Dear design office,

We build pick-and-place and labelling machines. We need a 400 W AC servo motor with a built-in encoder for their indexing axes, which start and stop all shift. We take 100,000 a year.

It runs from our 200 V three-phase drive, which gives 2.6 A continuously and 7.8 A peak. We need 1.3 N m at 3000 rpm, 3.6 N m peak and a top speed of 5000 rpm. Rotor inertia may be 0.30 kg cm² at most. The drive reads a 2500-line optical encoder, fed with 5 V, over one RS-485 pair. No brake is needed.

The machine side is fixed:
- a 60 mm square flange with a 50 h7 pilot, 3 mm high
- four 4.5 mm holes on a 70 mm circle, for M4 bolts tightened from the motor side
- a 14 h6 shaft standing out 30 mm, with a 5 x 5 x 20 key and an M5 end thread 10 mm deep

The belt pulls with 245 N at the middle of the shaft end, and there may be 98 N of thrust either way. Under both, the bearings should last 20,000 hours at 3000 rpm.

Motors stand in rows, so three sides must stay within the flange's square. On the fourth, rigid parts may reach 50 mm from the axis. Behind the mounting face there is 115 mm. Both leads leave on that fourth side and turn toward the shaft end. They finish in our Mini-Universal MATE-N-LOK plugs, four ways for power and six for the encoder. The motor may weigh 1.4 kg.

It is bolted to a 250 mm aluminium plate in a room of 0 to 40 °C, with dust and splashes. We ask for IP65, except at the shaft opening and the plugs.

You are a volume motor maker, so dedicated tools are fine. Coils must be wound by machine, because you have no hand-winding labour.

## Design

**1. What the ratings and the belt ask**

1.3 N m at 3000 rpm is 1.3 x 314 = 408 W. The drive's 2.6 A then calls for 0.5 N m/A. At 5000 rpm that constant gives a line voltage of about 0.5 x 524 / √3 = 151 V, which leaves the 200 V drive some room.

The bearing centres lie 12 and 75 mm behind the mounting face, and the belt pulls 15 mm in front of it. The front bearing carries 245 x 90 / 63 = 350 N and the rear one 105 N.

**2. A straight tube between two end plates**

The shaft is driven directly. The housing is a 67 mm frame between a 6.5 mm flange and a 6.5 mm rear bracket, with the encoder under a 19 mm cap.

A cast pot with the flange in one piece would save a joint. At 1.5° of draft, though, its 67 mm long bore would need up to 1.8 mm a side machined away, in a housing whose wall is 2.5 mm at the flats. An extrusion has no draft. Its bores of 57, 55 and 54 mm step down toward the front, so one chucking cuts the stator seat and both registers in line.

Reliefs of 10 x 10 mm run along the corners. An M4 head of 7 mm has about 1.1 mm of room there, and a long key reaches it from behind.

**3. Getting enough copper into 55 mm**

The core is 55 mm outside, 30 mm in the bore and 42 mm long, with twelve teeth for eight poles.

A one-piece core would have to let a winding needle in through each slot. I split the core into twelve teeth and wind each one in the open. The gap between tooth tips can then be 1.4 mm, and no slot room is kept for a needle. The price is twelve joints to align and weld.

Each tooth has 236 turns of 0.25 mm wire, 9.1 ohm. Four coils in parallel make a phase of 2.3 ohm. At rated current the cold copper loses 3 x 2.6² x 2.3 = 47 W, at 0.65 A / 0.049 mm² = 13 A/mm². That is too dense for coils in still air. The windings are therefore potted in epoxy, and the frame is shrunk on the core with 0.09 mm of grip, so heat has a solid path to the flange.

A ring board on the coil pins joins the phases and makes the star point.

**4. A light rotor that survives its own heat**

Arc magnets would need a band inside the 0.5 mm running gap. Two whole neodymium rings, 29 mm outside, need none: at 5000 rpm their hoop stress is 7500 x 7.6² = 0.4 MPa.

The steel core grows with heat and the rings hardly do, so a hard bond could burst them. Four shallow grooves give an elastic silicone a thickness of 0.15 mm. Peak torque shears it at 300 N / 1500 mm² = 0.2 MPa.

The poles are skewed by 15°, one full cogging period of 12 teeth and 8 poles (360 / 24).

Inertia is 0.115 for the magnets, 0.085 for their core and 0.07 for the rest, together 0.27 kg cm².

**5. Bearings for belt pull and thrust**

In front is a 6202. With 98 N of thrust and up to 50 N from the preload washer, its equivalent load is 0.56 x 350 + 1.85 x 148 = 470 N. Life is (7650 / 470)³ million turns, about 24,000 h at 3000 rpm. A 6002 would reach only about 11,000 h.

The 6202 takes thrust both ways. Its inner ring lies between the shaft's collar and a circlip, and a retainer plate clamps its outer ring in the flange. The rear 6000 slides against a wave washer, because aluminium housing and steel shaft grow differently.

The C45 shaft sees 6160 N mm / 306 mm³ = 20 MPa in bending at the undercut under the front bearing's rear edge. On the 11 mm left beside the keyway, peak torque gives 3600 / 261 = 14 MPa in torsion. Even raised fivefold by a sharp groove, the bending is 100 MPa; C45 endures about 250 MPa.

**6. An encoder set in place**

A closed encoder with its own bearings would add a coupling and two more bearings in the hot cap. I put the glass disc straight on the shaft's stub.

One count is 360 / 10,000 = 0.036°. A disc 0.01 mm off centre errs by 0.043° at the 13.3 mm track, so the disc is centred under a camera before it is bonded to its brass hub. The hub's play on the stub can add up to 0.012 mm. The hub slides on the stub to set the 0.25 mm reading gap. The base turns 6° each way on the bracket's register to bring the commutation tracks into phase with the magnets.

**7. Leads that turn forward under low covers**

Leads standing straight out would need their bend above the motor. The power lead instead lies along the frame under a cover 11 mm high. A ferrule crimped on its jacket sits between two ribs and takes the pull. Three cores enter the frame through a silicone bush, and the fourth ends at an earth screw.

The encoder lead leaves through a clamp that slopes 30° forward. Inside, a loop of slack lets the cap come off before its plug is drawn.

Gaskets lie under both covers, a grommet grips each lead, and liquid gasket seals the frame's ends.

**8. Making 100,000 a year**

- Flange and bracket: die-cast A380, with bearing seats and spigots turned. The castings need draft and even walls.
- Frame: extruded 6063-T6, sawn, bored, tapped and anodised.
- Teeth: M400-50A sheet from a progressive die, which also locks the stacks together.
- Shaft: turned and ground, with an undercut at each shouldered seat. Rotor core: turned from tube.
- Cap, power cover, lead clamp, dust ring and tooth end caps: moulded glass-filled PBT. Encoder base: PPS, with its bore turned.
- Bearing retainer: stamped steel, zinc plated. Encoder hub: turned brass. Boards: FR4.
- Slot liners and flat gaskets: die-cut. Grommets and bush: moulded rubber.
- Bearings, magnets, code disc, seal, screws, plugs and contacts: bought.

**9. Assembly and service**

1. Insulate and wind the teeth, close the core and weld its joints.
2. Heat the frame to 200 °C and drop in the core, clocked by a pin.
3. Fit bush, board and earth lug, then pot.
4. Press the core on the shaft; bond, magnetise and balance.
5. Press on both bearings and clamp the front one in the flange.
6. Screw on the rear bracket, then lead the rotor in from the front. The 26 mm rear bearing and the 29 mm magnets pass the 30 mm bore.
7. Fit seal, key and power cover.
8. Set the encoder, then fit its cap and lead clamp.

The encoder can be reached by removing the cap's two screws. The potted stator can't be repaired.

**10. Check against the brief**

- 1.3 N m at 2.6 A: to be tested; estimate 1.32 N m warm.
- 3.6 N m at 7.8 A: to be tested; estimate 3.63 N m, a margin under 1 %. Core and magnets must grow by about 2 mm before release; length and inertia allow it.
- 5000 rpm on 200 V: to be tested; I expect 150 to 160 V of back EMF, before the windings' own voltage drop.
- Inertia: met, 0.27 of 0.30 kg cm².
- Starts and stops all shift: open. We need your cycle to work out its effective torque against 1.3 N m, and the magnet bond must be tested under reversing peak torque.
- Encoder: 2500 lines, 5 V and one RS-485 pair, met by disc and lead; the boards' chips aren't in the model yet and must be chosen for the cap's heat; accuracy to be tested.
- Shaft loads: met, 100 MPa at a notch against about 250 MPa.
- Bearing life: met by calculation, 24,000 h against 20,000 h; grease life in the heat is to be tested.
- Flange 60 mm square, pilot 50 h7 x 3, 4.5 mm holes on 70 mm, bolts from the motor side, shaft end 14 h6 x 30 with key and M5 thread, lead exits and plugs: met.
- Length: met, 101.7 of 115 mm over the cap's screw heads.
- Height on the lead side: met, 41 of 50 mm. The other sides stay within 60 mm.
- Mass: met, about 1.2 of 1.4 kg.
- Room at 40 °C: to be tested. I expect 95 °C in the cap, and the encoder's internal plug is rated for 105 °C. Winding heat isn't shown: some 65 W of warm copper loss must be worked out against the PET slot liners' 130 °C.
- IP65: to be tested.
- Machine winding: met, every tooth is wound in the open.

The weak spots are the thin torque margin, the hot encoder and the magnet bond. First samples of the bond should be cycled from 0 to 125 °C.

design.py (build123d, millimetres) builds the pieces and their assembly, and ends with product, the parts list, where each made piece names the folder of its shop programs. Its other words: bodies: what moves as one, the first standing still; joins: how the copies of a body hold; joints: a tree, each at 0 in the pose drawn; cables: drawn only; order: each copy with the way it comes from, and how far; show: about six seconds of the product at work; stands: false if it is held, hung or bolted down; mounted: what a wall, door or bench holds; carries: the load of its use; yearly: how many are made in a year; spec: the ratings, loads, sizes and flows of such a product; drives: what moves each axis; tolerances: datums, sizes and fits that matter, by piece. Part 1 of 2:

FILE: design.py
"""400 W AC servo motor: 60 mm flange, 200 V, 1.3 N m at 3000 rpm, 2500-line optical encoder."""
import functools
import math

from build123d import *


# Motor coordinates: z runs along the shaft from the mounting face to the rear, y points to the leads.
# Names that end in _Z are stations along that axis.
SQUARE = 60
HALF = SQUARE / 2
FRAME_Z, BRACKET_Z, CAP_Z, END_Z = 6.5, 73.5, 80, 99
RELIEF, RELIEF_ROOT, RELIEF_LIP = 10, 5, 2.5
TIE = (26.5, 16.5)  # flange and bracket screws, at 90 degrees pitch
TIE_LENGTH, TIE_THREAD = 12, 10
TAP_DRILL = {2: 1.6, 2.5: 2.05, 3: 2.5, 5: 4.2}
PITCH = {2: 0.4, 2.5: 0.45, 3: 0.5, 5: 0.8}
M3_CLEAR = 3.4
STOCK = 0.4  # left on the castings where they are turned
CAST_DRAFT, CORE_DRAFT = 1.5, 3
SPIGOT_PLAY, LEAD_IN = 0.02, 0.3

# Frame: a shoulder in its bore stops the core, and a register at each end takes a spigot
FRONT_BORE, BORE, REAR_BORE, EXTRUDED_BORE = 54, 55, 57, 53
REAR_BORE_DEEP, BORE_RELIEF = 1.7, (0.25, 2)  # the relief at the shoulder, deep and long
FRAME_LONG = BRACKET_Z - FRAME_Z
LINE_AT, LINE_R, LINE_DEEP = 12, 0.8, 0.1
WINDOW_LONG, WINDOW_WIDE, WINDOW_Z = 10, 4.4, 68.4  # the phase leads go in here
GUIDE_D, GUIDE_LONG, GUIDE_Z = 1.5, 4, 63  # the pin that clocks the core
EARTH_X, EARTH_Z, EARTH_WASHER, LUG_THICK, LUG_ANGLE = -11.8, 67.2, 0.4, 0.6, 205

# Front flange
FLANGE_CORNER, FLANGE_EDGE = 4, 1
MOUNT_CIRCLE, MOUNT_HOLE = 70, 4.5
PILOT_D, PILOT_HIGH = 50, 3
RECESS_D, RECESS_Z = 28.5, 2
NOTCH_WIDE, NOTCH_DEEP = 6.2, 3.4
SEAL_D, SEAL_WIDE, SEAL_Z, LIP_D = 18, 3, 1.5, 16.4
FRONT_BEARING = (15, 35, 11)  # 6202
FRONT_BEARING_Z, SHOULDER_D, FLOOR_Z = 6.5, 31, 5.1
COLLAR_Z = FRONT_BEARING_Z + FRONT_BEARING[2]
FRONT_BOSS_D, FRONT_BOSS_Z = 40, COLLAR_Z - 0.2  # the boss ends short of the outer ring, so that the retainer clamps the ring
RETAINER_D, RETAINER_BORE, RETAINER_THICK, RETAINER_HOLE, SUNK_HEAD_D = 51, 30.5, 1.5, 3.4, 5.6  # passes over the magnets
LOBE_AT, LOBE_D, LOBE_THREAD = 20.5, 5, 5.5  # for the retainer's four M2.5 screws
SPIGOT_D, SPIGOT_LONG, SPIGOT_BORE = FRONT_BORE - SPIGOT_PLAY, 2, 50.5
POCKET_Z, RIB_THICK = 1.5, 2

# Rear bracket
REAR_SPIGOT_D, REAR_SPIGOT_LONG, REAR_SPIGOT_BORE = REAR_BORE - SPIGOT_PLAY, 1.5, 55
REAR_BEARING = (10, 26, 8)  # 6000
REAR_BEARING_Z, WAVE_ROOM = 71, 1.3
WAVE_Z = REAR_BEARING_Z + REAR_BEARING[2]
REAR_BOSS_D, REAR_BOSS_Z, HOLLOW_Z = 29, 70.5, 76.8
BASE_BORE, REGISTER_Z, STUB_HOLE = 31, 82, 11  # the register centres the encoder
REGISTER_D = BASE_BORE - SPIGOT_PLAY

# Shaft and rotor
SHAFT_D, SHAFT_OUT, END_THREAD = 14, 30, 10  # shaft end 14 h6 x 30 to IEC 60072, with an M5 end thread
KEY_WIDE, KEY_LONG, KEYWAY_DEEP, KEY_Z, KEY_ANGLE = 5, 20, 3, -16.5, 245  # DIN 6885 A 5 x 5 x 20
KEYWAY_WIDE = KEY_WIDE - 0.02  # P9
CLIP_THICK, GROOVE_D, GROOVE_WIDE, CLIP_LAND, END_PLAY = 1, 14.3, 1.1, 1.15, 0.05  # DIN 471 15 x 1
GROOVE_Z = FRONT_BEARING_Z - CLIP_THICK - END_PLAY
COLLAR_D, CORE_SEAT_D, BACK_D, STUB_D, STUB_Z, CENTRE_D = 20, 17, 13, 5.99, 90.5, 2.5
BEARING_GRIP = 0.01  # ground to h5 from here, the seats lie 0.002 to 0.010 over their bearings' bores
FRONT_SEAT_D, REAR_SEAT_D = FRONT_BEARING[0] + BEARING_GRIP, REAR_BEARING[0] + BEARING_GRIP
UNDERCUT_WIDE, UNDERCUT_DEEP = 1.2, 0.2
CORE_D, CORE_GRIP, CORE_RIM_D, CORE_RIM = 24, 0.03, 26.5, 1.5
MAGNET_D, BOND_LINE = 29, 0.05
GLUE_GROOVES, GLUE_WIDE, GLUE_DEEP, GLUE_RAMP = 4, 5, 0.1, 0.5  # in the core, two under each magnet ring

# Stator: in a tooth's own coordinates x points outward
TEETH, PHASES = 12, 3
TOOTH_PITCH = 360 / TEETH
STACK_Z, STACK, SHEET = 25, 42, 0.5
SHEETS, CORE_Z = round(STACK / SHEET), STACK_Z - CORE_RIM
STATOR_D, STATOR_BORE = BORE + 0.09, 30  # the frame is shrunk on and keeps half this grip at 100 C
TOOTH_WIDE, SHOE_X, SHOE_WIDE, YOKE_X, SLOT_ROUND = 4.2, 15.9, 6.4, 24.2, 0.7
TONGUE_AT, TONGUE_R, TONGUE_PLAY, PEG_X, PEG_D = 26.1, 0.5, 0.05, 25.4, 1.2
WELD_R, WELD_DEEP, BACK_WIDE, BACK_DEEP = 1.2, 0.3, 1.9, 0.9  # grooves for the seams and for the guide pin
DIMPLES, DIMPLE_D, DIMPLE_HIGH = [(19.5, 0), (25.75, 3.8), (25.75, -3.8)], 1, 0.25  # they lock each sheet to the next
FILM, LINER_LAP = 0.2, 2  # the liner stands so far beyond each end of the stack
COIL_X = (SHOE_X + FILM, YOKE_X - FILM)
LINER_LEGS = [x * math.tan(math.pi / TEETH) - 0.15 for x in (SHOE_X, COIL_X[1])]
WIRE_D, COIL_GAP, COIL_BUILD, COIL_ROUND = 0.25, 0.25, 2.5, 0.5
SADDLE_HIGH, SADDLE_ROUND, SADDLE_WALL = LINER_LAP + COIL_ROUND, 0.8, 1.1
CHEEK, CHEEK_HALF, CHEEK_HIGH, CHEEK_CUT = 0.85, (3.7, 5.2), (4.5, 5.2), 3.2  # inner and outer cheek
TERMINAL_PITCH, TERMINAL_POST = 2.8, 2.3
TERMINALS = [(PEG_X, side * TERMINAL_PITCH / 2) for side in (1, -1)]
TERMINAL_D, TERMINAL_IN, TERMINAL_OUT, WRAP_LONG = 0.8, 2.7, 3.3, 0.8
TERMINAL_Z = STACK_Z + STACK + CHEEK_HIGH[1]
LINK_Z, LINK_R, LINK_THICK, LINK_HOLE = TERMINAL_Z + 1.2, (16.2, 26.7), 1.2, 1.1  # the connection board
LEAD_HOLES, LEAD_BEND = [(2.45, 25.3), (0, 24.1), (-2.45, 25.3)], 4.5  # where U, V and W enter that board, and their bend radius
RESIN_Z, RESIN_R, RESIN_SKIN = (19.4, 76.2), (15.7, 27.1), 0.4

# Encoder
BASE_R, BASE_FLOOR, BASE_HIGH, RING_WALL = 21.5, 2.5, 7, 1.2
EAR_AT, EAR_R, EAR_ARC, SLOT_ARC, SLOT_WIDE = 23.9, 26.5, 30, 12, 2.3
POST_AT, POST_D, POST_ANGLES = 19.2, 4.2, (45, 180, 315)
TAPPING_PILOT, TAPPING_CLEAR = 1.75, 2.4
DUST_RING_HIGH = 5.2
TRACK_Y, HEADER_Y, HEADER_PINS, HEADER_PITCH, HEADER_PIN_D, HEADER_HOLE = -13.3, -18.2, 9, 1.27, 0.5, 0.65
HEADER_LONG, HEADER_REACH, RECEPTACLE_WIDE, RECEPTACLE_HIGH = HEADER_PINS * HEADER_PITCH, 7.5, 1.8, 4.6
DETECTOR_HALF, DETECTOR_Y, DETECTOR_R, DETECTOR_THICK = 9.5, -9.5, 20.1, 1
DETECTOR_PEG, DETECTOR_PEG_D, DETECTOR_HOLE = (7.6, -14.8), 1, 1.3  # loose, so that the board can be aligned
BOARD_R, BOARD_THICK, SOCKET_Y, LED_PITCH, LED_HOLE = 22, 1.2, 13.5, 2.54, 0.9
BOARD_Z = CAP_Z + BASE_HIGH + DUST_RING_HIGH
SOCKET_PITCH, SOCKET_WIDE, SOCKET_LONG, SOCKET_HIGH, PLUG_GRIP = 1.5, 12.75, (-2.8, 3.3), 2, 1.3  # Pico-Lock, six ways
SENSOR_HIGH, READ_GAP = 1, 0.25  # the gap is set to +-0.05 by sliding the hub
DISC_D, DISC_BORE, DISC_THICK, DISC_Z = 33, 12, 1, CAP_Z + BASE_FLOOR + DETECTOR_THICK + SENSOR_HIGH + READ_GAP
HUB_BORE, HUB_D, HUB_LONG, HUB_FLANGE_D, HUB_FLANGE = 6, 11.7, 6, 18, 1
SET_SCREW_AT, SET_SCREW_LONG, SET_SCREW_ANGLES = 3.7, 3, (0, 90)  # from the disc's seat

# Covers and leads
LEAD_D, POWER_CORE_D, SIGNAL_CORE_D = 7, 1.5, 0.8
GASKET, GASKET_GAP, GASKET_WEB = 1, 0.8, 3.1  # free and squeezed thickness, narrowest web
SPONGE, SPONGE_GAP = 2, 1.3  # the cap's gasket, free and squeezed
CAP_LONG, CAP_WALL, CAP_EDGE, MOULD_DRAFT = END_Z - CAP_Z, 2, 1.2, 0.6
CAP_NOTCH_R, CAP_NOTCH_DEEP = 3.3, 4.3
HEAD_SEAT_D, HEAD_SEAT_HIGH = 5.8, 0.3  # a full seat under each cap screw's head
CAP_SCREWS = [(TIE[1], TIE[0]), (-TIE[1], -TIE[0])]
BLOCK_WIDE, BLOCK_TOP, BLOCK_LIP, SLOPE = 24, 39.3, 3.2, 30
CLAMP_WIDE, CLAMP_LONG, CLAMP_THICK, CLAMP_SCREW_X = 22.6, 14, 2, 7.4
SLEEVE_D, SEAL_GAP, CLAMP_POST_D, CLAMP_PILOT_DEEP = 8.6, 0.8, 3.8, 5.9
BEAD_X, BEAD_Y, BEAD_R, BEAD_WIDE, BEAD_HIGH = 10.7, 13.5, 1.4, 0.8, 0.3  # the encoder grommet's sealing bead round the well
COVER_WIDE, COVER_TOP_WIDE, COVER_LONG, COVER_SHOULDER, COVER_HIGH, COVER_WALL = 35, 27.5, 29, 6, 11, 1.8
COVER_Z = BRACKET_Z - COVER_LONG / 2
COVER_SCREW, POCKET_WIDE, LEAD_HIGH = (12.2, -1.2), 6.8, 4.5
GROMMET_WIDE, GROMMET_LONG, GROMMET_SQUEEZE, COLLAR_OUT = 9.4, 5, 0.3, 4.9
GROMMET_Y = -COVER_LONG / 2 + GASKET_WEB - 0.25
FERRULE_D, FERRULE_LONG, FERRULE_PLAY, COVER_RIB = 8.6, 3, 0.1, 1.2  # anchors the power lead between two ribs
FERRULE_Y = GROMMET_Y + GROMMET_LONG + COVER_RIB + FERRULE_PLAY
JACKET_Y = FERRULE_Y + FERRULE_LONG + FERRULE_PLAY + COVER_RIB
BUSH_GRIP, BUSH_HEAD = 0.15, 1
PLUG_PITCH, PLUG_WALL, PLUG_BODY, PLUG_LONG = 4.14, 0.76, 12, 23.7  # Mini-Universal MATE-N-LOK
PLUG_HIGH, CONTACT_Z = 2 * (PLUG_PITCH + PLUG_WALL), 4

UP = (Align.CENTER, Align.CENTER, Align.MIN)
DOWN = (Align.CENTER, Align.CENTER, Align.MAX)
QUARTERS = (0, 90, 180, 270)


def tan(degrees):
    return math.tan(math.radians(degrees))


def polar(r, degrees):
    return r * math.cos(math.radians(degrees)), r * math.sin(math.radians(degrees))


def turned(point, degrees):
    return polar(math.hypot(*point), math.degrees(math.atan2(point[1], point[0])) + degrees)


TIES = [turned(TIE, a) for a in QUARTERS]
FEET = [(y, x) for x, y in TIES]
MOUNTS = [polar(MOUNT_CIRCLE / 2, 45 + a) for a in QUARTERS]
POSTS = [polar(POST_AT, a) for a in POST_ANGLES]
EARS = [(EAR_AT, 0), (-EAR_AT, 0)]
DETECTOR_PEGS = [(side * DETECTOR_PEG[0], DETECTOR_PEG[1]) for side in (1, -1)]
COVER_SCREWS = [(side * COVER_SCREW[0], COVER_SCREW[1]) for side in (1, -1)]
LOBES = [polar(LOBE_AT, a) for a in QUARTERS]
TOOTH_ANGLES = [(k + 0.5) * TOOTH_PITCH for k in range(TEETH)]  # a joint lies under the window, and the leads pass between its two coils
SET_SCREW_PLACES = [Rot(0, 0, a) * Location((0, 0, SET_SCREW_AT), (0, 90, 0)) for a in SET_SCREW_ANGLES]
GUIDE_X = polar(BORE / 2, 90 - TOOTH_PITCH / 2)[0]

# The sloping seat of the lead clamp, in the cap's coordinates: its y runs down the slope, its z outward.
SEAT_OUT = Vector(0, math.cos(math.radians(SLOPE)), -math.sin(math.radians(SLOPE)))
SEAT_DOWN = Vector(0, SEAT_OUT.Z, -SEAT_OUT.Y)
SEAT_TOP = Vector(0, BLOCK_TOP, CAP_LONG - BLOCK_LIP) - SEAT_OUT * (SEAL_GAP + CLAMP_THICK)
LIP_WAY = Vector(0, 1, tan(1))
SEAT = Plane(SEAT_TOP + SEAT_DOWN * (CLAMP_LONG / 2 + 0.1), x_dir=(1, 0, 0), z_dir=SEAT_OUT)


# ---------------------------------------------------------------- sketches and cutters

def half_section(points, rounds=()):
    """A section (radius, z) to revolve about Z. rounds: (corner's index, radius)."""
    with BuildSketch(Plane.XZ) as section:
        with BuildLine():
            Polyline(*points, close=True)
        make_face()
        for k, radius in rounds:
            fillet(section.vertices().sort_by_distance((*points[k], 0))[0], radius)
    return section.sketch


def sector(inner, outer, start, end):
    with BuildSketch() as piece:
        with BuildLine():
            CenterArc((0, 0), outer, start, end - start)
            Line(polar(outer, end), polar(inner, end))
            CenterArc((0, 0), inner, start, end - start)
            Line(polar(inner, start), polar(outer, start))
        make_face()
    return piece.sketch


def body_outline(inset=0.0):
    """The square with its four corner reliefs, which give a key room at the mounting bolts."""
    with BuildSketch() as outline:
        Rectangle(SQUARE - 2 * inset, SQUARE - 2 * inset)
        with GridLocations(SQUARE, SQUARE, 2, 2):
            RectangleRounded(2 * (RELIEF + inset), 2 * (RELIEF + inset), RELIEF_ROOT + inset, mode=Mode.SUBTRACT)
        lips = [v for v in outline.vertices() if max(abs(v.X), abs(v.Y)) > HALF - inset - 0.01]
        fillet(lips, RELIEF_LIP - inset)
    return outline.sketch


def lobe_corners(centres, radius):
    """The corner of the body round each of these screw places, open to the flat and to the relief."""
    with BuildSketch() as corners:
        for x, y in centres:
            with Locations((x + math.copysign(4, x), y + math.copysign(4, y))):
                RectangleRounded(2 * (4 + radius), 2 * (4 + radius), radius)
    return corners.sketch


def drilled_depth(d, depth):
    return depth + 4 * PITCH[d]


def blind_thread(d, depth):
    """A tapped hole with its drilled end, from z = 0 downward."""
    core, deep = TAP_DRILL[d] / 2, drilled_depth(d, depth)
    with BuildPart() as hole:
        revolve(half_section([(0, 0), (d / 2, 0), (d / 2, -depth), (core, -depth), (core, -deep), (0, -deep - core * tan(20))]), Axis.Z)
    return hole.part


# ---------------------------------------------------------------- housing

def flange_casting():
    """The front flange as it leaves the die, which parts at its rear face."""
    back, seat = FRAME_Z + STOCK, FRONT_BEARING[1] / 2 - STOCK
    spigot_end, boss_end, floor = FRAME_Z + SPIGOT_LONG, FRONT_BOSS_Z + STOCK, FLOOR_Z + STOCK
    pilot, spigot, boss, hollow = PILOT_D / 2 + STOCK, SPIGOT_D / 2 + STOCK, FRONT_BOSS_D / 2, SPIGOT_BORE / 2
    recess, lip, ledge = RECESS_D / 2, LIP_D / 2 - STOCK, FRONT_BEARING_Z + STOCK
    boss_root = boss + (boss_end - FRAME_Z) * tan(CAST_DRAFT)
    hub = [
        (lip - 0.3, floor), (lip, RECESS_Z), (recess - 0.35, RECESS_Z), (recess, -PILOT_HIGH), (pilot, -PILOT_HIGH), (pilot + 0.1, -STOCK),
        (spigot + 0.1, -STOCK), (spigot + 0.1, back), (spigot, spigot_end), (hollow, spigot_end), (hollow - 0.1, FRAME_Z),
        (boss_root, FRAME_Z), (boss, boss_end), (seat, boss_end),
        (seat - (boss_end - ledge) * tan(2.5), ledge), (SHOULDER_D / 2 - STOCK, ledge), (SHOULDER_D / 2 - STOCK - 0.1, floor)]
    with BuildPart() as casting:
        with BuildSketch(Plane.XY.offset(back)):
            RectangleRounded(SQUARE, SQUARE, FLANGE_CORNER)
        extrude(amount=-(back + STOCK), taper=CAST_DRAFT)
        fillet(casting.faces().sort_by(Axis.Z)[0].edges(), FLANGE_EDGE)
        with Locations((0, 0, -STOCK)):
            Cylinder(spigot - 1, back + STOCK, align=UP, mode=Mode.SUBTRACT)
        revolve(half_section(hub, [(2, 0.8), (5, 0.6), (10, 0.5), (11, 0.5)]), Axis.Z)
        # Four lobes on the bearing boss take the retainer's screws
        with BuildSketch(Plane.XY.offset(boss_end)):
            with PolarLocations(LOBE_AT, len(LOBES)):
                Circle(LOBE_D / 2)
                Rectangle(LOBE_D / 2, LOBE_D, align=(Align.MAX, Align.CENTER))
        extrude(amount=FRAME_Z - boss_end, taper=-CAST_DRAFT)
        # Pockets leave ribs between the bearing boss and the plate, a wide one under each lobe
        with BuildPart(mode=Mode.PRIVATE) as pockets:
            with BuildSketch(Plane.XY.offset(FRAME_Z)) as mouths:
                rib, lobe = (math.degrees(half / boss_root) for half in (RIB_THICK / 2, LOBE_D / 2 + 0.4))
                add(sector(boss_root + 0.55, hollow - 0.65, lobe, 45 - rib))
                add(sector(boss_root + 0.55, hollow - 0.65, 45 + rib, 90 - lobe))
                fillet(mouths.vertices(), 1.4)
            extrude(amount=FRAME_Z - POCKET_Z, dir=(0, 0, -1), taper=CORE_DRAFT)
            fillet(pockets.edges().group_by(Axis.Z)[0], 1)
        with PolarLocations(0, len(LOBES)):
            add(pockets.part, mode=Mode.SUBTRACT)
        # Notches that sink the screw heads below the mounting face
        with BuildSketch(Plane.XY.offset(NOTCH_DEEP)):
            for a in QUARTERS:
                with Locations(turned((TIE[0] + 4, TIE[1]), a)):
                    SlotCenterToCenter(8, NOTCH_WIDE, rotation=a)
        extrude(amount=-(NOTCH_DEEP + 1), taper=-CORE_DRAFT, mode=Mode.SUBTRACT)
    return casting.part


def make_front_flange():
    pilot, seat, spigot, spigot_end = PILOT_D / 2, FRONT_BEARING[1] / 2, SPIGOT_D / 2, FRAME_Z + SPIGOT_LONG
    with BuildPart() as flange:
        add(flange_casting())
        revolve(half_section([(pilot - 0.4, -PILOT_HIGH), (pilot, 0.4 - PILOT_HIGH), (pilot, 0), (SQUARE, 0), (SQUARE, -PILOT_HIGH)]), Axis.Z, mode=Mode.SUBTRACT)
        # Rear face and spigot
        revolve(half_section([(spigot - 0.4, spigot_end), (spigot, spigot_end - 0.4), (spigot, FRAME_Z), (SQUARE, FRAME_Z), (SQUARE, spigot_end)]), Axis.Z, mode=Mode.SUBTRACT)
        # Seal seat, lip, room for the shaft's circlip, bearing seat and the end of the boss
        revolve(half_section([
            (0, RECESS_Z), (SEAL_D / 2 + LEAD_IN, RECESS_Z), (SEAL_D / 2, RECESS_Z + LEAD_IN), (SEAL_D / 2, SEAL_Z + SEAL_WIDE), (LIP_D / 2, SEAL_Z + SEAL_WIDE),
            (LIP_D / 2, FLOOR_Z), (SHOULDER_D / 2, FLOOR_Z), (SHOULDER_D / 2, FRONT_BEARING_Z), (seat, FRONT_BEARING_Z), (seat, FRONT_BOSS_Z - 0.4),
            (seat + 0.4, FRONT_BOSS_Z), (HALF, FRONT_BOSS_Z), (HALF, COLLAR_Z + 1), (0, COLLAR_Z + 1)]), Axis.Z, mode=Mode.SUBTRACT)
        with Locations(*[(*p, FRONT_BOSS_Z) for p in LOBES]):
            add(blind_thread(2.5, LOBE_THREAD), mode=Mode.SUBTRACT)
        with Locations(*MOUNTS):
            Hole(MOUNT_HOLE / 2)
        with Locations(*TIES):
            Hole(M3_CLEAR / 2)
    return flange.part


def make_bearing_retainer():
    """Clamps the front bearing's outer ring; it goes on over the rotor, after the bearing has been pressed on the shaft."""
    with BuildPart() as plate:
        Cylinder(RETAINER_D / 2, RETAINER_THICK, align=UP)
        Hole(RETAINER_BORE / 2)
        with Locations(*[(*p, RETAINER_THICK) for p in LOBES]):
            CounterSinkHole(RETAINER_HOLE / 2, SUNK_HEAD_D / 2, counter_sink_angle=90)
    return plate.part


def frame_outline():
    """The extrusion has two fine lines along each side and along its underside."""
    with BuildSketch() as outline:
        add(body_outline())
        with Locations(*[turned((HALF + LINE_R - LINE_DEEP, side * LINE_AT), a) for a in (0, 180, 270) for side in (1, -1)]):
            Circle(LINE_R, mode=Mode.SUBTRACT)
    return outline.sketch


def frame_bore():
    """(radius, z) from the rear end to the front end."""
    front, bore, rear = FRONT_BORE / 2, BORE / 2, REAR_BORE / 2
    step, shoulder, (deep, long) = FRAME_LONG - REAR_BORE_DEEP, STACK_Z - FRAME_Z, BORE_RELIEF
    return [(rear + LEAD_IN, FRAME_LONG), (rear, FRAME_LONG - LEAD_IN), (rear, step), (bore + LEAD_IN, step), (bore, step - 2 * LEAD_IN),
            (bore, shoulder + long), (bore + deep, shoulder + long / 2), (bore + deep, shoulder), (front, shoulder), (front, 0.5), (front + 0.5, 0)]


def make_frame():
    top = Plane((0, HALF, -FRAME_Z), x_dir=(1, 0, 0), z_dir=(0, 1, 0))  # on it, y is minus the station
    with BuildPart() as frame:
        extrude(frame_outline(), FRAME_LONG)
        revolve(half_section([(0, FRAME_LONG), *frame_bore(), (0, 0)]), Axis.Z, mode=Mode.SUBTRACT)
        thread = blind_thread(3, TIE_THREAD)
        with Locations(*[Location((*p, FRAME_LONG)) for p in TIES], *[Location((*p, 0), (180, 0, 0)) for p in TIES]):
            add(thread, mode=Mode.SUBTRACT)
        # Under the power cover: lead window, two cover threads, the earth thread and the hole for the guide pin
        with BuildSketch(top):
            with Locations((0, -WINDOW_Z)):
                SlotOverall(WINDOW_LONG, WINDOW_WIDE)
            with Locations(*[(x, -COVER_Z - y) for x, y in COVER_SCREWS], (EARTH_X, -EARTH_Z)):
                Circle(3 / 2)
            with Locations((GUIDE_X, -GUIDE_Z)):
                Circle(GUIDE_D / 2)
        extrude(amount=-RELIEF, mode=Mode.SUBTRACT)
        window = frame.faces().sort_by(Axis.Y)[-1].inner_wires().sort_by(SortBy.LENGTH)[-1]
        chamfer(window.edges(), LEAD_IN)
    return frame.part


def bracket_casting():
    """The rear bracket as it leaves the die, which parts at its front face. z = 0 is its seat on the frame."""
    back, hollow, boss_end, register = (z - BRACKET_Z for z in (CAP_Z, HOLLOW_Z, REAR_BOSS_Z, REGISTER_Z))
    spigot, inner, boss = REAR_SPIGOT_D / 2 + STOCK, REAR_SPIGOT_BORE / 2, REAR_BOSS_D / 2
    seat, floor, hole = REAR_BEARING[1] / 2 - STOCK, WAVE_Z + WAVE_ROOM - BRACKET_Z - STOCK, STUB_HOLE / 2
    hub = [
        (hole, floor), (seat - (floor - boss_end) * tan(CORE_DRAFT), floor), (seat, boss_end), (boss, boss_end), (boss + 0.7, hollow),
        (inner - 0.1, hollow), (inner, -REAR_SPIGOT_LONG), (spigot, -REAR_SPIGOT_LONG), (spigot + 0.1, -STOCK), (spigot + 0.1, back + STOCK),
        (REGISTER_D / 2 + STOCK + 0.1, back + STOCK), (REGISTER_D / 2 + STOCK, register), (hole + 0.2, register)]
    with BuildPart() as casting:
        with Locations((0, 0, -STOCK)):
            add(extrude(body_outline(), back + 2 * STOCK, taper=CAST_DRAFT, mode=Mode.PRIVATE))
            Cylinder(spigot - 1, back + 2 * STOCK, align=UP, mode=Mode.SUBTRACT)
        revolve(half_section(hub, [(1, 0.8), (4, 0.8), (5, 0.6)]), Axis.Z)
    return casting.part


def make_rear_bracket():
    back, boss_end, register, floor = (z - BRACKET_Z for z in (CAP_Z, REAR_BOSS_Z, REGISTER_Z, WAVE_Z + WAVE_ROOM))
    spigot, spigot_end, seat, ring = REAR_SPIGOT_D / 2, -REAR_SPIGOT_LONG, REAR_BEARING[1] / 2, REGISTER_D / 2
    with BuildPart() as bracket:
        add(bracket_casting())
        # Seat on the frame, spigot and bearing seat
        revolve(half_section([(spigot - LEAD_IN, spigot_end), (spigot, spigot_end + LEAD_IN), (spigot, 0), (SQUARE, 0), (SQUARE, spigot_end)]), Axis.Z, mode=Mode.SUBTRACT)
        revolve(half_section([(0, boss_end), (seat + 0.5, boss_end), (seat, boss_end + 0.5), (seat, floor), (0, floor)]), Axis.Z, mode=Mode.SUBTRACT)
        # Rear face and the encoder's register
        revolve(half_section([(ring - 0.4, register), (ring, register - 0.4), (ring, back), (SQUARE, back), (SQUARE, register)]), Axis.Z, mode=Mode.SUBTRACT)
        with Locations(*TIES):
            Hole(M3_CLEAR / 2)
        with Locations(*CAP_SCREWS):
            Hole(3 / 2)
        with Locations(*[(*p, back) for p in EARS]):
            Hole(2 / 2, CAP_Z - HOLLOW_Z + 1)
    return bracket.part


# ---------------------------------------------------------------- rotor

def shaft_profile():
    """(radius, z) from the tip to the rear stub; each ground seat ends in an undercut."""
    out, front, collar, core, back, rear, stub = (d / 2 for d in (SHAFT_D, FRONT_SEAT_D, COLLAR_D, CORE_SEAT_D, BACK_D, REAR_SEAT_D, STUB_D))
    land, groove, core_end, rear_end = GROOVE_Z - CLIP_LAND, GROOVE_D / 2, STACK_Z + STACK, WAVE_Z + 1

    def undercut(r, z, way):
        return [(r, z + way * UNDERCUT_WIDE), (r - UNDERCUT_DEEP, z + way * UNDERCUT_WIDE), (r - UNDERCUT_DEEP, z)][::-way]

    return [
        (out - 0.7, -SHAFT_OUT), (out, 0.7 - SHAFT_OUT), (out, land - 0.5), (front, land),
        (front, GROOVE_Z), (groove, GROOVE_Z), (groove, GROOVE_Z + GROOVE_WIDE), (front, GROOVE_Z + GROOVE_WIDE), *undercut(front, COLLAR_Z, -1),
        (collar, COLLAR_Z), (collar, CORE_Z), *undercut(core, CORE_Z, 1), (core, core_end - 0.5), (core - 0.5, core_end),
        (back, core_end), (back, REAR_BEARING_Z), *undercut(rear, REAR_BEARING_Z, 1), (rear, rear_end - 0.5), (rear - 0.5, rear_end),
        (stub, rear_end), (stub, STUB_Z - 0.3), (stub - 0.3, STUB_Z)]


def make_shaft():
    """The keyway faces +x."""
    with BuildPart() as shaft:
        revolve(half_section([(0, -SHAFT_OUT), *shaft_profile(), (0, STUB_Z)]), Axis.Z)
        with Locations(Location((0, 0, -SHAFT_OUT), (180, 0, 0))):
            add(blind_thread(5, END_THREAD), mode=Mode.SUBTRACT)
        with Locations((0, 0, STUB_Z)):
            Cone(0, CENTRE_D / 2, CENTRE_D / 2 / tan(30), align=DOWN, mode=Mode.SUBTRACT)
        with BuildSketch(Plane.YZ.offset(SHAFT_D / 2 - KEYWAY_DEEP)):
            with Locations((0, KEY_Z)):
                SlotOverall(KEY_LONG, KEYWAY_WIDE, rotation=90)
        extrude(amount=KEY_WIDE, mode=Mode.SUBTRACT)
    return shaft.part


def make_key():
    with BuildPart() as key:
        with BuildSketch(Plane.YZ):
            SlotOverall(KEY_LONG, KEY_WIDE, rotation=90)
        extrude(amount=KEY_WIDE)
        chamfer(key.edges().filter_by(Plane.YZ).group_by(Axis.X)[0] + key.faces().sort_by(Axis.X)[-1].edges(), 0.25)
    return key.part


def core_profile():
    """(radius, z) of the outside, from the rear end to the front end."""
    seat, rim, long = CORE_D / 2, CORE_RIM_D / 2, CORE_RIM + STACK
    return [(seat - 0.4, long), (seat, long - 0.4), (seat, CORE_RIM), (rim, CORE_RIM), (rim, LEAD_IN), (rim - LEAD_IN, 0)]


def glue_grooves():
    """(radius, z) of each groove, from the rear to the front; its flanks run out above the magnets' seat."""
    top, floor, half = CORE_D / 2 + GLUE_DEEP, CORE_D / 2 - GLUE_DEEP, GLUE_WIDE / 2
    middles = [CORE_RIM + STACK - (k + 0.5) * STACK / GLUE_GROOVES for k in range(GLUE_GROOVES)]
    return [[(top, z + half + GLUE_RAMP), (floor, z + half - GLUE_RAMP), (floor, z - half + GLUE_RAMP), (top, z - half - GLUE_RAMP)] for z in middles]


def make_rotor_core():
    """The magnet rings slide on against its rim. The lands centre them, and the grooves hold a layer of adhesive thick enough to stretch."""
    bore, long = (CORE_SEAT_D - CORE_GRIP) / 2, CORE_RIM + STACK
    with BuildPart() as core:
        revolve(half_section([*core_profile(), (bore + 0.4, 0), (bore, 0.4), (bore, long - 0.4), (bore + 0.4, long)]), Axis.Z)
        for groove in glue_grooves():
            revolve(half_section(groove), Axis.Z, mode=Mode.SUBTRACT)
    return core.part


def make_magnet_ring():
    """Bonded unmagnetised; one fixture then gives both rings their eight poles, skewed by half a tooth pitch."""
    with BuildPart() as ring:
        Cylinder(MAGNET_D / 2, STACK / 2, align=UP)
        Hole(CORE_D / 2 + BOND_LINE)
        chamfer(ring.edges().filter_by(GeomType.CIRCLE), LEAD_IN)
    return ring.part


def make_balance_putty():
    with BuildPart() as dab:
        extrude(sector(COLLAR_D / 2 + 0.1, CORE_D / 2 - 0.4, -12, 12), 1)
        fillet(dab.edges().filter_by(Axis.Z), 0.6)
    return dab.part


# ---------------------------------------------------------------- stator

def tooth_outline():
    """One twelfth of the core, with a tongue on one flank and a groove on the other. The seams lie sunk under the shrink seat."""
    half, outer, bore = TOOTH_PITCH / 2, STATOR_D / 2, STATOR_BORE / 2
    side = [(YOKE_X, YOKE_X * tan(half)), (YOKE_X, TOOTH_WIDE / 2), (SHOE_X, TOOTH_WIDE / 2), (SHOE_X, SHOE_WIDE / 2),
            (math.sqrt(bore**2 - (SHOE_WIDE / 2) ** 2), SHOE_WIDE / 2)]
    other = [(x, -y) for x, y in side]
    with BuildSketch() as tooth:
        with BuildLine():
            CenterArc((0, 0), outer, -half, TOOTH_PITCH)
            Polyline(polar(outer, half), *side)
            ThreePointArc(side[-1], (bore, 0), other[-1])
            Polyline(*other[::-1], polar(outer, -half))
        make_face()
        fillet([v for v in tooth.vertices() if abs(abs(v.Y) - TOOTH_WIDE / 2) < 0.01], SLOT_ROUND)
        with Locations(polar(TONGUE_AT, half)):
            Circle(TONGUE_R)
        with Locations(polar(TONGUE_AT, -half)):
            Circle(TONGUE_R + TONGUE_PLAY, mode=Mode.SUBTRACT)
        with Locations(*[polar(outer + WELD_R - WELD_DEEP, a) for a in (half, -half)]):
            Circle(WELD_R, mode=Mode.SUBTRACT)
        with Locations((outer, 0)):
            RectangleRounded(2 * BACK_DEEP, BACK_WIDE, 0.25, mode=Mode.SUBTRACT)
    return tooth.sketch


def make_tooth_lamination():
    with BuildPart() as sheet:
        extrude(tooth_outline(), SHEET, dir=(0, 0, 1))
        with Locations((PEG_X, 0)):
            Hole(PEG_D / 2)
        with Locations(*DIMPLES):
            Cylinder(DIMPLE_D / 2, SHEET + DIMPLE_HIGH, align=UP)
            Cylinder(DIMPLE_D / 2, DIMPLE_HIGH, align=UP, mode=Mode.SUBTRACT)
    return sheet.part


@functools.cache
def make_slot_liner():
    """A channel of creased film along the tooth's +y flank, which laps over both end caps; z = 0 is the middle of the stack."""
    long, wide = YOKE_X - SHOE_X, 8
    with BuildPart() as liner:
        with BuildSketch():
            with Locations(((SHOE_X + YOKE_X) / 2, (TOOTH_WIDE + wide) / 2)):
                RectangleRounded(long, wide, SLOT_ROUND)
                RectangleRounded(long - 2 * FILM, wide - 2 * FILM, SLOT_ROUND - FILM, mode=Mode.SUBTRACT)
            with Locations(*zip(COIL_X, LINER_LEGS)):
                Rectangle(long, wide, align=(Align.CENTER, Align.MIN), mode=Mode.SUBTRACT)
        extrude(amount=STACK / 2 + LINER_LAP, both=True)
    return liner.part


@functools.cache
def make_tooth_end_cap():
    """A saddle for the wire between two cheeks, which carry on the tooth's outline under the liners; z = 0 is the end of the stack."""
    with BuildPart() as cap:
        with BuildSketch(Plane.YZ.offset(SHOE_X - CHEEK / 2)) as saddle:
            Rectangle(TOOTH_WIDE, SADDLE_HIGH, align=(Align.CENTER, Align.MIN))
            fillet(saddle.vertices().group_by(Axis.Y)[-1], SADDLE_ROUND)
        extrude(amount=YOKE_X - SHOE_X + CHEEK)
        for x, half, high in zip((SHOE_X - CHEEK / 2, YOKE_X + CHEEK / 2), CHEEK_HALF, CHEEK_HIGH):
            with BuildSketch():
                with Locations((x, 0)):
                    Rectangle(CHEEK, 2 * half)
            extrude(amount=high, taper=0.5)
        # The outer cheek's corners are cut back to let the phase leads by
        with BuildSketch(Plane.YZ.offset(YOKE_X - CHEEK)):
            with Locations((0, CHEEK_HIGH[1])), GridLocations(2 * CHEEK_HALF[1], 0, 2, 1):
                RegularPolygon(CHEEK_CUT, 4)
        extrude(amount=3 * CHEEK, mode=Mode.SUBTRACT)
        # A post for the two terminal pins stands on the yoke, with a peg into it
        with BuildSketch(Plane.XY.offset(CHEEK_HIGH[1])):
            with Locations((PEG_X, 0)):
                SlotCenterToCenter(TERMINAL_PITCH, TERMINAL_POST, rotation=90)
        extrude(amount=-CHEEK_HIGH[1], taper=-0.5)
        with Locations(*[(*p, CHEEK_HIGH[1]) for p in TERMINALS]):
            Hole(TERMINAL_D / 2, TERMINAL_IN)
        with Locations((PEG_X, 0, 0)):
            Cylinder(PEG_D / 2 - 0.05, 1.2, align=DOWN)
        chamfer(cap.edges().sort_by(Axis.Z)[0], 0.2)
        # The saddle is cored out, and takes the top sheet's dimple
        with BuildSketch():
            with Locations(((SHOE_X + YOKE_X) / 2, 0)):
                SlotOverall(YOKE_X - SHOE_X - 1, TOOTH_WIDE - 2 * SADDLE_WALL)
        extrude(amount=SADDLE_HIGH - SADDLE_WALL, taper=1, mode=Mode.SUBTRACT)
    return cap.part


@functools.cache
def make_terminal_pin():
    """z = 0 is the top of its post; the connection board rests on its collar. The knurl that grips in the post is not drawn"""
    with BuildPart() as pin:
        with Locations((0, 0, -TERMINAL_IN)):
            Cylinder(TERMINAL_D / 2, TERMINAL_IN + TERMINAL_OUT, align=UP)
        chamfer(pin.edges().filter_by(GeomType.CIRCLE), 0.25)
        with Locations((0, 0, LINK_Z - TERMINAL_Z)):
            Cylinder(0.7, 0.3, align=DOWN)
    return pin.part


def winding(start, end):
    """The outside of a coil between two places along its tooth. Its two ends cross the cheek and are wrapped round the terminal pins."""
    wide, long = TOOTH_WIDE + 2 * FILM, STACK + 2 * SADDLE_HIGH
    build, post, rise = start * tan(TOOTH_PITCH / 2) - COIL_GAP - wide / 2, STACK / 2 + CHEEK_HIGH[1], COIL_X[1] - 0.4
    full = start + (COIL_BUILD - build) / tan(TOOTH_PITCH / 2)
    with BuildPart() as pack:
        for x, thick, to, taper in ((start, build, full, -TOOTH_PITCH / 2), (full, COIL_BUILD, end, 0)):
            with BuildSketch(Plane.YZ.offset(x)):
                RectangleRounded(wide + 2 * thick, long + 2 * thick, COIL_ROUND + thick)
            extrude(amount=to - x, taper=taper)
        for x, y in TERMINALS:
            with BuildSketch(Plane.XZ.offset(-y)):
                with Locations((rise, post + 0.3)):
                    Rectangle(WIRE_D, 1.5, align=(Align.MIN, Align.MAX))
                    Rectangle(x - rise, WIRE_D, align=Align.MIN)
            extrude(amount=WIRE_D / 2, both=True)
            with Locations((x, y, post + 0.05)):
                Cylinder(TERMINAL_D / 2 + WIRE_D, WRAP_LONG, align=UP)
    return pack.part


@functools.cache
def make_coil():
    """z = 0 is the middle of the stack. 236 turns, wound thinner where the slot narrows, are drawn as one body"""
    wide = TOOTH_WIDE + 2 * FILM
    with BuildPart() as coil:
        add(winding(COIL_X[0] + 0.05, COIL_X[1] - 0.05))
        with BuildSketch(Plane.YZ):
            RectangleRounded(wide, STACK + 2 * SADDLE_HIGH, COIL_ROUND)
        extrude(amount=YOKE_X, mode=Mode.SUBTRACT)
        chamfer([e for e in coil.edges().filter_by(Axis.Z) if abs(abs(e.center().Y) - wide / 2) < 0.01], 0.45)
        with Locations(*TERMINALS):
            Hole(TERMINAL_D / 2)
    return coil.part


def make_connection_board():
    """Joins the four coils of each phase and their lead, and makes the star point."""
    with BuildPart() as board:
        Cylinder(LINK_R[1], LINK_THICK, align=UP)
        Hole(LINK_R[0])
        with Locations(*[turned(p, a) for a in TOOTH_ANGLES for p in TERMINALS], *LEAD_HOLES):
            Hole(LINK_HOLE / 2)
    return board.part


TOOTH_PLACES = [Location((0, 0, STACK_Z + STACK / 2), (0, 0, a)) for a in TOOTH_ANGLES]
BOTH_WAYS = [Location(), Location((0, 0, 0), (180, 0, 0))]
LINER_PLACES = [tooth * way for tooth in TOOTH_PLACES for way in BOTH_WAYS]
END_CAP_PLACES = [place * Pos(0, 0, STACK / 2) for place in LINER_PLACES]
ON_POSTS = [Pos(*p, STACK / 2 + CHEEK_HIGH[1]) for p in TERMINALS]


def make_potting():
    """Epoxy that fills the slots and covers the coil ends, their joints and the connection board. The steel bore stays bare."""
    bore, front, outer, stack_end = STATOR_BORE / 2 + 0.1, FRONT_BORE / 2, BORE / 2, STACK_Z + STACK
    register, boss, bend = BRACKET_Z - REAR_BORE_DEEP - 2 * LEAD_IN, stack_end + CHEEK_HIGH[0] + RESIN_SKIN, WINDOW_Z + LEAD_BEND
    with BuildPart() as resin:
        revolve(half_section([
            (bore, RESIN_Z[0]), (front, RESIN_Z[0]), (front, STACK_Z), (YOKE_X + 1.2, STACK_Z), (YOKE_X + 1.2, stack_end), (outer, stack_end),
            (outer, register), (RESIN_R[1], register), (RESIN_R[1], RESIN_Z[1]), (RESIN_R[0], RESIN_Z[1]), (RESIN_R[0], boss), (bore, boss)]), Axis.Z)
        # The phase leads lie in it from their bush to the board
        for x, y in LEAD_HOLES:
            with BuildSketch(Plane.XY.offset(bend)) as lead:
                with Locations((x, y)):
                    Circle(POWER_CORE_D / 2)
            revolve(axis=Axis((0, y + LEAD_BEND, bend), (1, 0, 0)), revolution_arc=90, mode=Mode.SUBTRACT)
            extrude(lead.sketch, LINK_Z - bend, mode=Mode.SUBTRACT)
        with BuildSketch(Plane.XY.offset(LINK_Z)):
            Circle(LINK_R[1])
            Circle(LINK_R[0], mode=Mode.SUBTRACT)
        extrude(amount=LINK_THICK, mode=Mode.SUBTRACT)
        with BuildPart(mode=Mode.PRIVATE) as wound_tooth:
            extrude(tooth_outline(), STACK / 2, both=True)
            with Locations(*DIMPLES):
                Cylinder(DIMPLE_D / 2, STACK / 2 + DIMPLE_HIGH, align=UP)
            add(winding(SHOE_X - 0.05, YOKE_X + 0.05))
            for way, post in zip(BOTH_WAYS, ON_POSTS):
                add(way * Pos(0, 0, STACK / 2) * make_tooth_end_cap())
                add(way * make_slot_liner())
                add(post * make_terminal_pin())
        with Locations(*TOOTH_PLACES):
            add(wound_tooth.part, mode=Mode.SUBTRACT)
    return resin.solids().sort_by(SortBy.VOLUME)[-1]


# ---------------------------------------------------------------- encoder

def make_encoder_hub():
    """Slides and turns on the shaft's stub until its set screws are tightened; z = 0 is the disc's seat."""
    bore, boss, rim = HUB_BORE / 2, HUB_D / 2, HUB_FLANGE_D / 2
    with BuildPart() as hub:
        revolve(half_section([
            (bore + LEAD_IN, -HUB_FLANGE), (rim, -HUB_FLANGE), (rim, 0), (boss, 0), (boss, HUB_LONG - LEAD_IN), (boss - LEAD_IN, HUB_LONG),
            (bore, HUB_LONG), (bore, LEAD_IN - HUB_FLANGE)]), Axis.Z)
        with Locations(*SET_SCREW_PLACES):
            Cylinder(3 / 2, boss, align=UP, mode=Mode.SUBTRACT)
    return hub.part


def make_code_disc():
    with BuildPart() as disc:
        Cylinder(DISC_D / 2, DISC_THICK, align=UP)
        Hole(DISC_BORE / 2)
    return disc.part


def ring_room():
    """The inside of the encoder's wall, less the three screw posts."""
    with BuildSketch() as room:
        Circle(BASE_R - RING_WALL)
        for a in POST_ANGLES:
            with Locations(polar(POST_AT + 2, a)):
                SlotCenterToCenter(4, POST_D, rotation=a, mode=Mode.SUBTRACT)
    return room.sketch


def base_moulding():
    """The encoder base with stock in its bore."""
    with BuildPart() as base:
        Cylinder(BASE_R, BASE_HIGH, align=UP)
        extrude(Pos(0, 0, BASE_FLOOR) * ring_room(), BASE_HIGH, mode=Mode.SUBTRACT)
        with BuildSketch() as ears:
            for a in (0, 180):
                add(sector(BASE_R - 1, EAR_R, a - EAR_ARC / 2, a + EAR_ARC / 2))
            fillet([v for v in ears.vertices() if math.hypot(v.X, v.Y) > BASE_R], 1.5)
            for a in (0, 180):
                SlotArc(Edge.make_circle(EAR_AT, start_angle=a - SLOT_ARC / 2, end_angle=a + SLOT_ARC / 2), SLOT_WIDE, mode=Mode.SUBTRACT)
        extrude(amount=BASE_FLOOR)
        Hole(BASE_BORE / 2 - STOCK)
        with Locations(*POSTS):
            Hole(TAPPING_PILOT / 2)
        # Two pegs for the detector board, and a trough for the header's pins
        with Locations(*[(*p, BASE_FLOOR) for p in DETECTOR_PEGS]):
            Cylinder(DETECTOR_PEG_D / 2, DETECTOR_THICK, align=UP)
        with BuildSketch(Plane.XY.offset(BASE_FLOOR)):
            with Locations((0, HEADER_Y)):
                SlotOverall(HEADER_LONG + 0.6, 1.6)
        extrude(amount=-1.2, mode=Mode.SUBTRACT)
    return base.part


def make_encoder_base():
    """Turns on the bracket's register within the slots of its ears, for phasing."""
    with BuildPart() as base:
        add(base_moulding())
        Hole(BASE_BORE / 2)
        chamfer(base.faces().sort_by(Axis.Z)[0].inner_wires().sort_by(SortBy.LENGTH)[-1].edges(), LEAD_IN)
    return base.part


def make_dust_ring():
    """Closes the gap between base and main board, and holds the emitter over the disc's tracks."""
    with BuildPart() as ring:
        with BuildSketch():
            Circle(BASE_R)
        extrude(amount=DUST_RING_HIGH, taper=MOULD_DRAFT)
        extrude(ring_room(), DUST_RING_HIGH, taper=MOULD_DRAFT, mode=Mode.SUBTRACT)
        with BuildSketch(Plane.XY.offset(DUST_RING_HIGH)):
            with Locations((0, TRACK_Y - 5)):
                RectangleRounded(18, 16.4, 2)
            Circle(BASE_R - RING_WALL / 2, mode=Mode.INTERSECT)
            with Locations((0, HEADER_Y + RECEPTACLE_WIDE / 2 + 0.4)):
                RectangleRounded(HEADER_LONG + 0.8, 6, 0.4, align=(Align.CENTER, Align.MAX), mode=Mode.SUBTRACT)
        extrude(amount=-RING_WALL)
        with Locations((0, TRACK_Y, DUST_RING_HIGH)):
            Cylinder(2.9, 4, align=DOWN)
            CounterBoreHole(1.55, 2, 1)
        with Locations(*[(*p, DUST_RING_HIGH) for p in POSTS]):
            Cone(TAPPING_CLEAR / 2 + 0.07, TAPPING_CLEAR / 2, DUST_RING_HIGH, align=DOWN, mode=Mode.SUBTRACT)
    return ring.part


def make_detector_board():
    with BuildPart() as board:
        with BuildSketch() as outline:
            with Locations((0, DETECTOR_Y)):
                Rectangle(2 * DETECTOR_HALF, DETECTOR_R, align=(Align.CENTER, Align.MAX))
            Circle(DETECTOR_R, mode=Mode.INTERSECT)
        extrude(amount=DETECTOR_THICK)
        with Locations(*DETECTOR_PEGS):
            Hole(DETECTOR_HOLE / 2)
        with Locations((0, HEADER_Y)), GridLocations(HEADER_PITCH, 0, HEADER_PINS, 1):
            Hole(HEADER_HOLE / 2)
    return board.part


def make_main_board():
    with BuildPart() as board:
        Cylinder(BOARD_R, BOARD_THICK, align=UP)
        with Locations(*POSTS):
            Hole(TAPPING_CLEAR / 2)
        with Locations((0, HEADER_Y)), GridLocations(HEADER_PITCH, 0, HEADER_PINS, 1):
            Hole(HEADER_HOLE / 2)
        with Locations((0, TRACK_Y)), GridLocations(LED_PITCH, 0, 2, 1):
            Hole(LED_HOLE / 2)
    return board.part


def make_board_header():
    with BuildPart() as strip:
        Box(HEADER_LONG, 2.1, 2.5, align=UP)
        with GridLocations(HEADER_PITCH, 0, HEADER_PINS, 1):
            Hole(HEADER_PIN_D / 2)
    return strip.part


def make_header_pin():
    """z = 0 is the top of the detector board."""
    with BuildPart() as pin:
        with Locations((0, 0, -DETECTOR_THICK - 0.7)):
            Cylinder(HEADER_PIN_D / 2, HEADER_REACH + DETECTOR_THICK + 0.7, align=UP)
    return pin.part


def make_header_socket():
    """Hangs under the main board, which so lifts off the header's pins; z = 0 is the board's underside."""
    with BuildPart() as socket:
        Box(HEADER_LONG, RECEPTACLE_WIDE, RECEPTACLE_HIGH, align=DOWN)
        with GridLocations(HEADER_PITCH, 0, HEADER_PINS, 1):
            Cylinder(HEADER_PIN_D / 2, BOARD_THICK + 0.8, align=UP)
            with Locations((0, 0, -RECEPTACLE_HIGH)):
                Cylinder(HEADER_PIN_D / 2, RECEPTACLE_HIGH - 0.5, align=UP, mode=Mode.SUBTRACT)
    return socket.part


def make_emitter():
    """Shines toward -z; z = 0 is the back of its rim."""
    with BuildPart() as diode:
        Cylinder(1.9, 1, align=DOWN)
        Cylinder(1.5, 5.2, align=DOWN)
        fillet(diode.edges().sort_by(Axis.Z)[0], 1.4)
        with GridLocations(LED_PITCH, 0, 2, 1):
            Cylinder(0.35, BOARD_THICK + 1, align=UP)
    return diode.part


def make_board_socket():
    """Molex Pico-Lock, six ways, mouth toward +y."""
    with BuildPart() as socket:
        with Locations((0, sum(SOCKET_LONG) / 2, 0)):
            Box(SOCKET_WIDE, SOCKET_LONG[1] - SOCKET_LONG[0], SOCKET_HIGH, align=UP)
        with Locations((0, SOCKET_LONG[1], SOCKET_HIGH / 2)):
            Box(SOCKET_WIDE - 2.4, 10, SOCKET_HIGH - 0.5, mode=Mode.SUBTRACT)
    return socket.part

def make_board_plug():
    """Its side latches are not drawn"""
    with BuildPart() as plug:
        with Locations((0, SOCKET_LONG[1], SOCKET_HIGH / 2)):
            Box(SOCKET_WIDE - 2.4, 5, SOCKET_HIGH - 0.5, align=(Align.CENTER, Align.MAX, Align.CENTER))
            Box(SOCKET_WIDE, PLUG_GRIP, SOCKET_HIGH - 0.1, align=(Align.CENTER, Align.MIN, Align.CENTER))
    return plug.part


# ---------------------------------------------------------------- covers

def cap_room():
    """The inside of the cap: its wall passes inside the screw places of all eight lobes."""
    with BuildSketch() as room:
        add(body_outline(CAP_WALL))
        add(lobe_corners(TIES + FEET, CAP_NOTCH_R + CAP_WALL - 0.4), mode=Mode.SUBTRACT)
    return room.sketch


def cap_skin():
    """The cap's outer body with the block for the encoder lead; z = 0 is the bracket's rear face."""
    toe = SEAT_TOP + SEAT_DOWN * ((SEAT_TOP.Y - HALF + 1) / -SEAT_DOWN.Y)
    with BuildPart() as skin:
        extrude(body_outline(), CAP_LONG, taper=MOULD_DRAFT)
        fillet(skin.faces().sort_by(Axis.Z)[-1].edges(), CAP_EDGE)
        with BuildPart() as block:
            with BuildSketch():
                with Locations((0, BLOCK_TOP + 0.2)):
                    RectangleRounded(BLOCK_WIDE + 0.3, 14, 1.2, align=(Align.CENTER, Align.MAX))
            extrude(amount=CAP_LONG, taper=MOULD_DRAFT)
            fillet(block.faces().sort_by(Axis.Z)[-1].edges(), 0.8)
            lip = SEAT_TOP + LIP_WAY * 5
            with BuildSketch(Plane.YZ):
                with BuildLine():
                    Polyline(*[(p.Y, p.Z) for p in (lip, SEAT_TOP, toe)], (HALF - 8, toe.Z), (HALF - 8, -1), (lip.Y, -1), close=True)
                make_face()
            extrude(amount=HALF, both=True, mode=Mode.SUBTRACT)
    return skin.part


def cap_notches():
    with BuildPart() as notches:
        extrude(lobe_corners(TIES, CAP_NOTCH_R), CAP_NOTCH_DEEP, taper=CORE_DRAFT)
    return notches.part


def cap_well():
    """The way from the clamp's seat down into the cap, and a blind slot on each side that keeps the walls even."""
    with BuildPart() as well:
        floor = Plane((0, HALF - CAP_WALL - 0.5, SEAT.origin.Z + 0.4), x_dir=(1, 0, 0), z_dir=(0, 1, 0))
        with BuildSketch(floor):
            RectangleRounded(SLEEVE_D + 0.2, SLEEVE_D + 0.4, 1)
        extrude(amount=BLOCK_TOP - HALF + CAP_WALL, taper=-MOULD_DRAFT)
        with BuildSketch(floor.offset(1.5)):
            with Locations((0, -1.2)), GridLocations(2 * CLAMP_SCREW_X + 5.8, 0, 2, 1):
                RectangleRounded(1.1, SLEEVE_D - 1, 0.4)
        extrude(amount=BLOCK_TOP - HALF + CAP_WALL, taper=-MOULD_DRAFT)
    return well.part


def make_encoder_cap():
    with BuildPart() as cap:
        add(cap_skin())
        extrude(cap_room(), CAP_LONG - CAP_WALL, taper=MOULD_DRAFT, mode=Mode.SUBTRACT)
        # Four feet stand on the bracket; between them the rim leaves room for the gasket
        with BuildSketch():
            Rectangle(2 * SQUARE, 2 * SQUARE)
            add(lobe_corners(FEET, CAP_NOTCH_R - 0.2), mode=Mode.SUBTRACT)
        extrude(amount=SPONGE_GAP, mode=Mode.SUBTRACT)
        # Notches over the heads of the bracket screws
        add(cap_notches(), mode=Mode.SUBTRACT)
        # The lobes are cored out; two take the cap's screws
        with Locations(*[(*p, 0) for p in TIES + FEET if not any(math.dist(p, s) < 1 for s in CAP_SCREWS)]):
            Cone(1.95, 1.75, CAP_LONG - CAP_WALL, align=UP, mode=Mode.SUBTRACT)
        with Locations(*[(*p, CAP_LONG + HEAD_SEAT_HIGH) for p in CAP_SCREWS]):
            Cone(HEAD_SEAT_D / 2 + 0.1, HEAD_SEAT_D / 2, CAP_WALL, align=DOWN)
            Cone(M3_CLEAR / 2 + 0.2, M3_CLEAR / 2, CAP_LONG + HEAD_SEAT_HIGH, align=DOWN, mode=Mode.SUBTRACT)
        # Well and screw holes under the lead clamp; a pad inside keeps each hole blind
        with BuildSketch(Plane.XY.offset(CAP_LONG - CAP_WALL)):
            with Locations((0, HALF - CAP_WALL)), GridLocations(2 * CLAMP_SCREW_X, 0, 2, 1):
                RectangleRounded(4.4, 3, 1)
        extrude(amount=-5, taper=1)
        add(cap_well(), mode=Mode.SUBTRACT)
        with Locations(SEAT.location), GridLocations(2 * CLAMP_SCREW_X, 0, 2, 1):
            Hole(TAPPING_PILOT / 2, CLAMP_PILOT_DEEP)
    return cap.part


def make_cap_gasket():
    """Closed-cell sponge, soft enough for the cap's two screws to squeeze it all round."""
    with BuildPart() as gasket:
        with BuildSketch():
            add(body_outline())
            add(lobe_corners(TIES + FEET, CAP_NOTCH_R), mode=Mode.SUBTRACT)
            with BuildSketch(mode=Mode.SUBTRACT):
                Circle(HALF - GASKET_WEB)
                add(lobe_corners(TIES + FEET, CAP_NOTCH_R + GASKET_WEB), mode=Mode.SUBTRACT)
        extrude(amount=SPONGE)
    return gasket.part


def make_lead_clamp():
    with BuildPart() as clamp:
        with BuildSketch():
            RectangleRounded(CLAMP_WIDE, CLAMP_LONG, 1)
        extrude(amount=CLAMP_THICK, taper=1)
        fillet(clamp.faces().sort_by(Axis.Z)[-1].edges(), 0.5)
        Hole(SLEEVE_D / 2 - 0.15)  # squeezes the grommet's sleeve onto the lead
        with GridLocations(2 * CLAMP_SCREW_X, 0, 2, 1):
            Cylinder(CLAMP_POST_D / 2, SEAL_GAP, align=DOWN)  # sets the seal's squeeze
            Hole(TAPPING_CLEAR / 2)
    return clamp.part


def make_encoder_grommet():
    """A sleeve on a beaded seal of 50 Shore A, drawn at its free size. The sleeve is bonded to the lead's jacket and takes its pull."""
    with BuildPart() as grommet:
        with BuildSketch():
            RectangleRounded(CLAMP_WIDE, CLAMP_LONG, 1)
        extrude(amount=SEAL_GAP)
        with BuildSketch():
            RectangleRounded(BEAD_X, BEAD_Y, BEAD_R)
            offset(amount=-BEAD_WIDE, mode=Mode.SUBTRACT)
        extrude(amount=-BEAD_HIGH)
        fillet(grommet.faces().sort_by(Axis.Z)[0].edges(), 0.25)
        with Locations((0, 0, -1.5)):
            Cylinder(SLEEVE_D / 2, 1.5 + SEAL_GAP + CLAMP_THICK + 0.4, align=UP)
        Hole(LEAD_D / 2)
        with GridLocations(2 * CLAMP_SCREW_X, 0, 2, 1):
            Hole(CLAMP_POST_D / 2 + 0.1)
    return grommet.part


def cover_body(inset=0.0):
    """The power cover's outer body, or with an inset its room. Its y runs to the rear; z = 0 is the frame's top."""
    half, top, bevel = COVER_WIDE / 2 - inset, COVER_HIGH - inset, (COVER_WIDE - COVER_TOP_WIDE) / 2
    shoulder = COVER_SHOULDER - inset / 3
    slant = bevel * (top - shoulder) / (COVER_HIGH - COVER_SHOULDER)
    with BuildPart() as body:
        with BuildSketch(Plane.XY.offset(GASKET_GAP)):
            RectangleRounded(2 * half, COVER_LONG - 2 * inset, 1)
        extrude(amount=top - GASKET_GAP, taper=1.5)
        with BuildSketch(Plane.XZ):
            Polygon((-half, 0), (half, 0), (half, shoulder), (half - slant, top), (slant - half, top), (-half, shoulder), align=None)
        extrude(amount=COVER_LONG, both=True, mode=Mode.INTERSECT)
    return body.part


def arch(wide, y, splay=0.1, foot=0.0):
    """An arch round the power lead, across the cover at y."""
    with BuildSketch(Plane.XZ.offset(-y)) as opening:
        with BuildLine():
            Polyline((-wide / 2, LEAD_HIGH), (-wide / 2 - splay, foot), (wide / 2 + splay, foot), (wide / 2, LEAD_HIGH))
            CenterArc((0, LEAD_HIGH), wide / 2, 0, 180)
        make_face()
    return opening.sketch


def lead_doorway():
    with BuildPart() as doorway:
        extrude(arch(LEAD_D + 0.6, GROMMET_Y, splay=0.3), COVER_LONG, dir=(0, -1, 0))
    return doorway.part


def screw_pockets(wide, z):
    with BuildSketch(Plane.XY.offset(z)) as pockets:
        with Locations(*[(x + math.copysign(4, x), y) for x, y in COVER_SCREWS]):
            SlotCenterToCenter(8, wide)
    return pockets.sketch


def cradle_seat(wide, y, long):
    """A drafted seat in the cover's cradle, from y rearward."""
    with BuildPart() as seat:
        extrude(arch(wide, y), long, dir=(0, 1, 0))
        with BuildSketch():
            with Locations((0, y + long / 2)):
                Rectangle(2 * wide, long + 0.15)
        extrude(amount=COVER_HIGH, taper=1, mode=Mode.INTERSECT)
    return seat.part
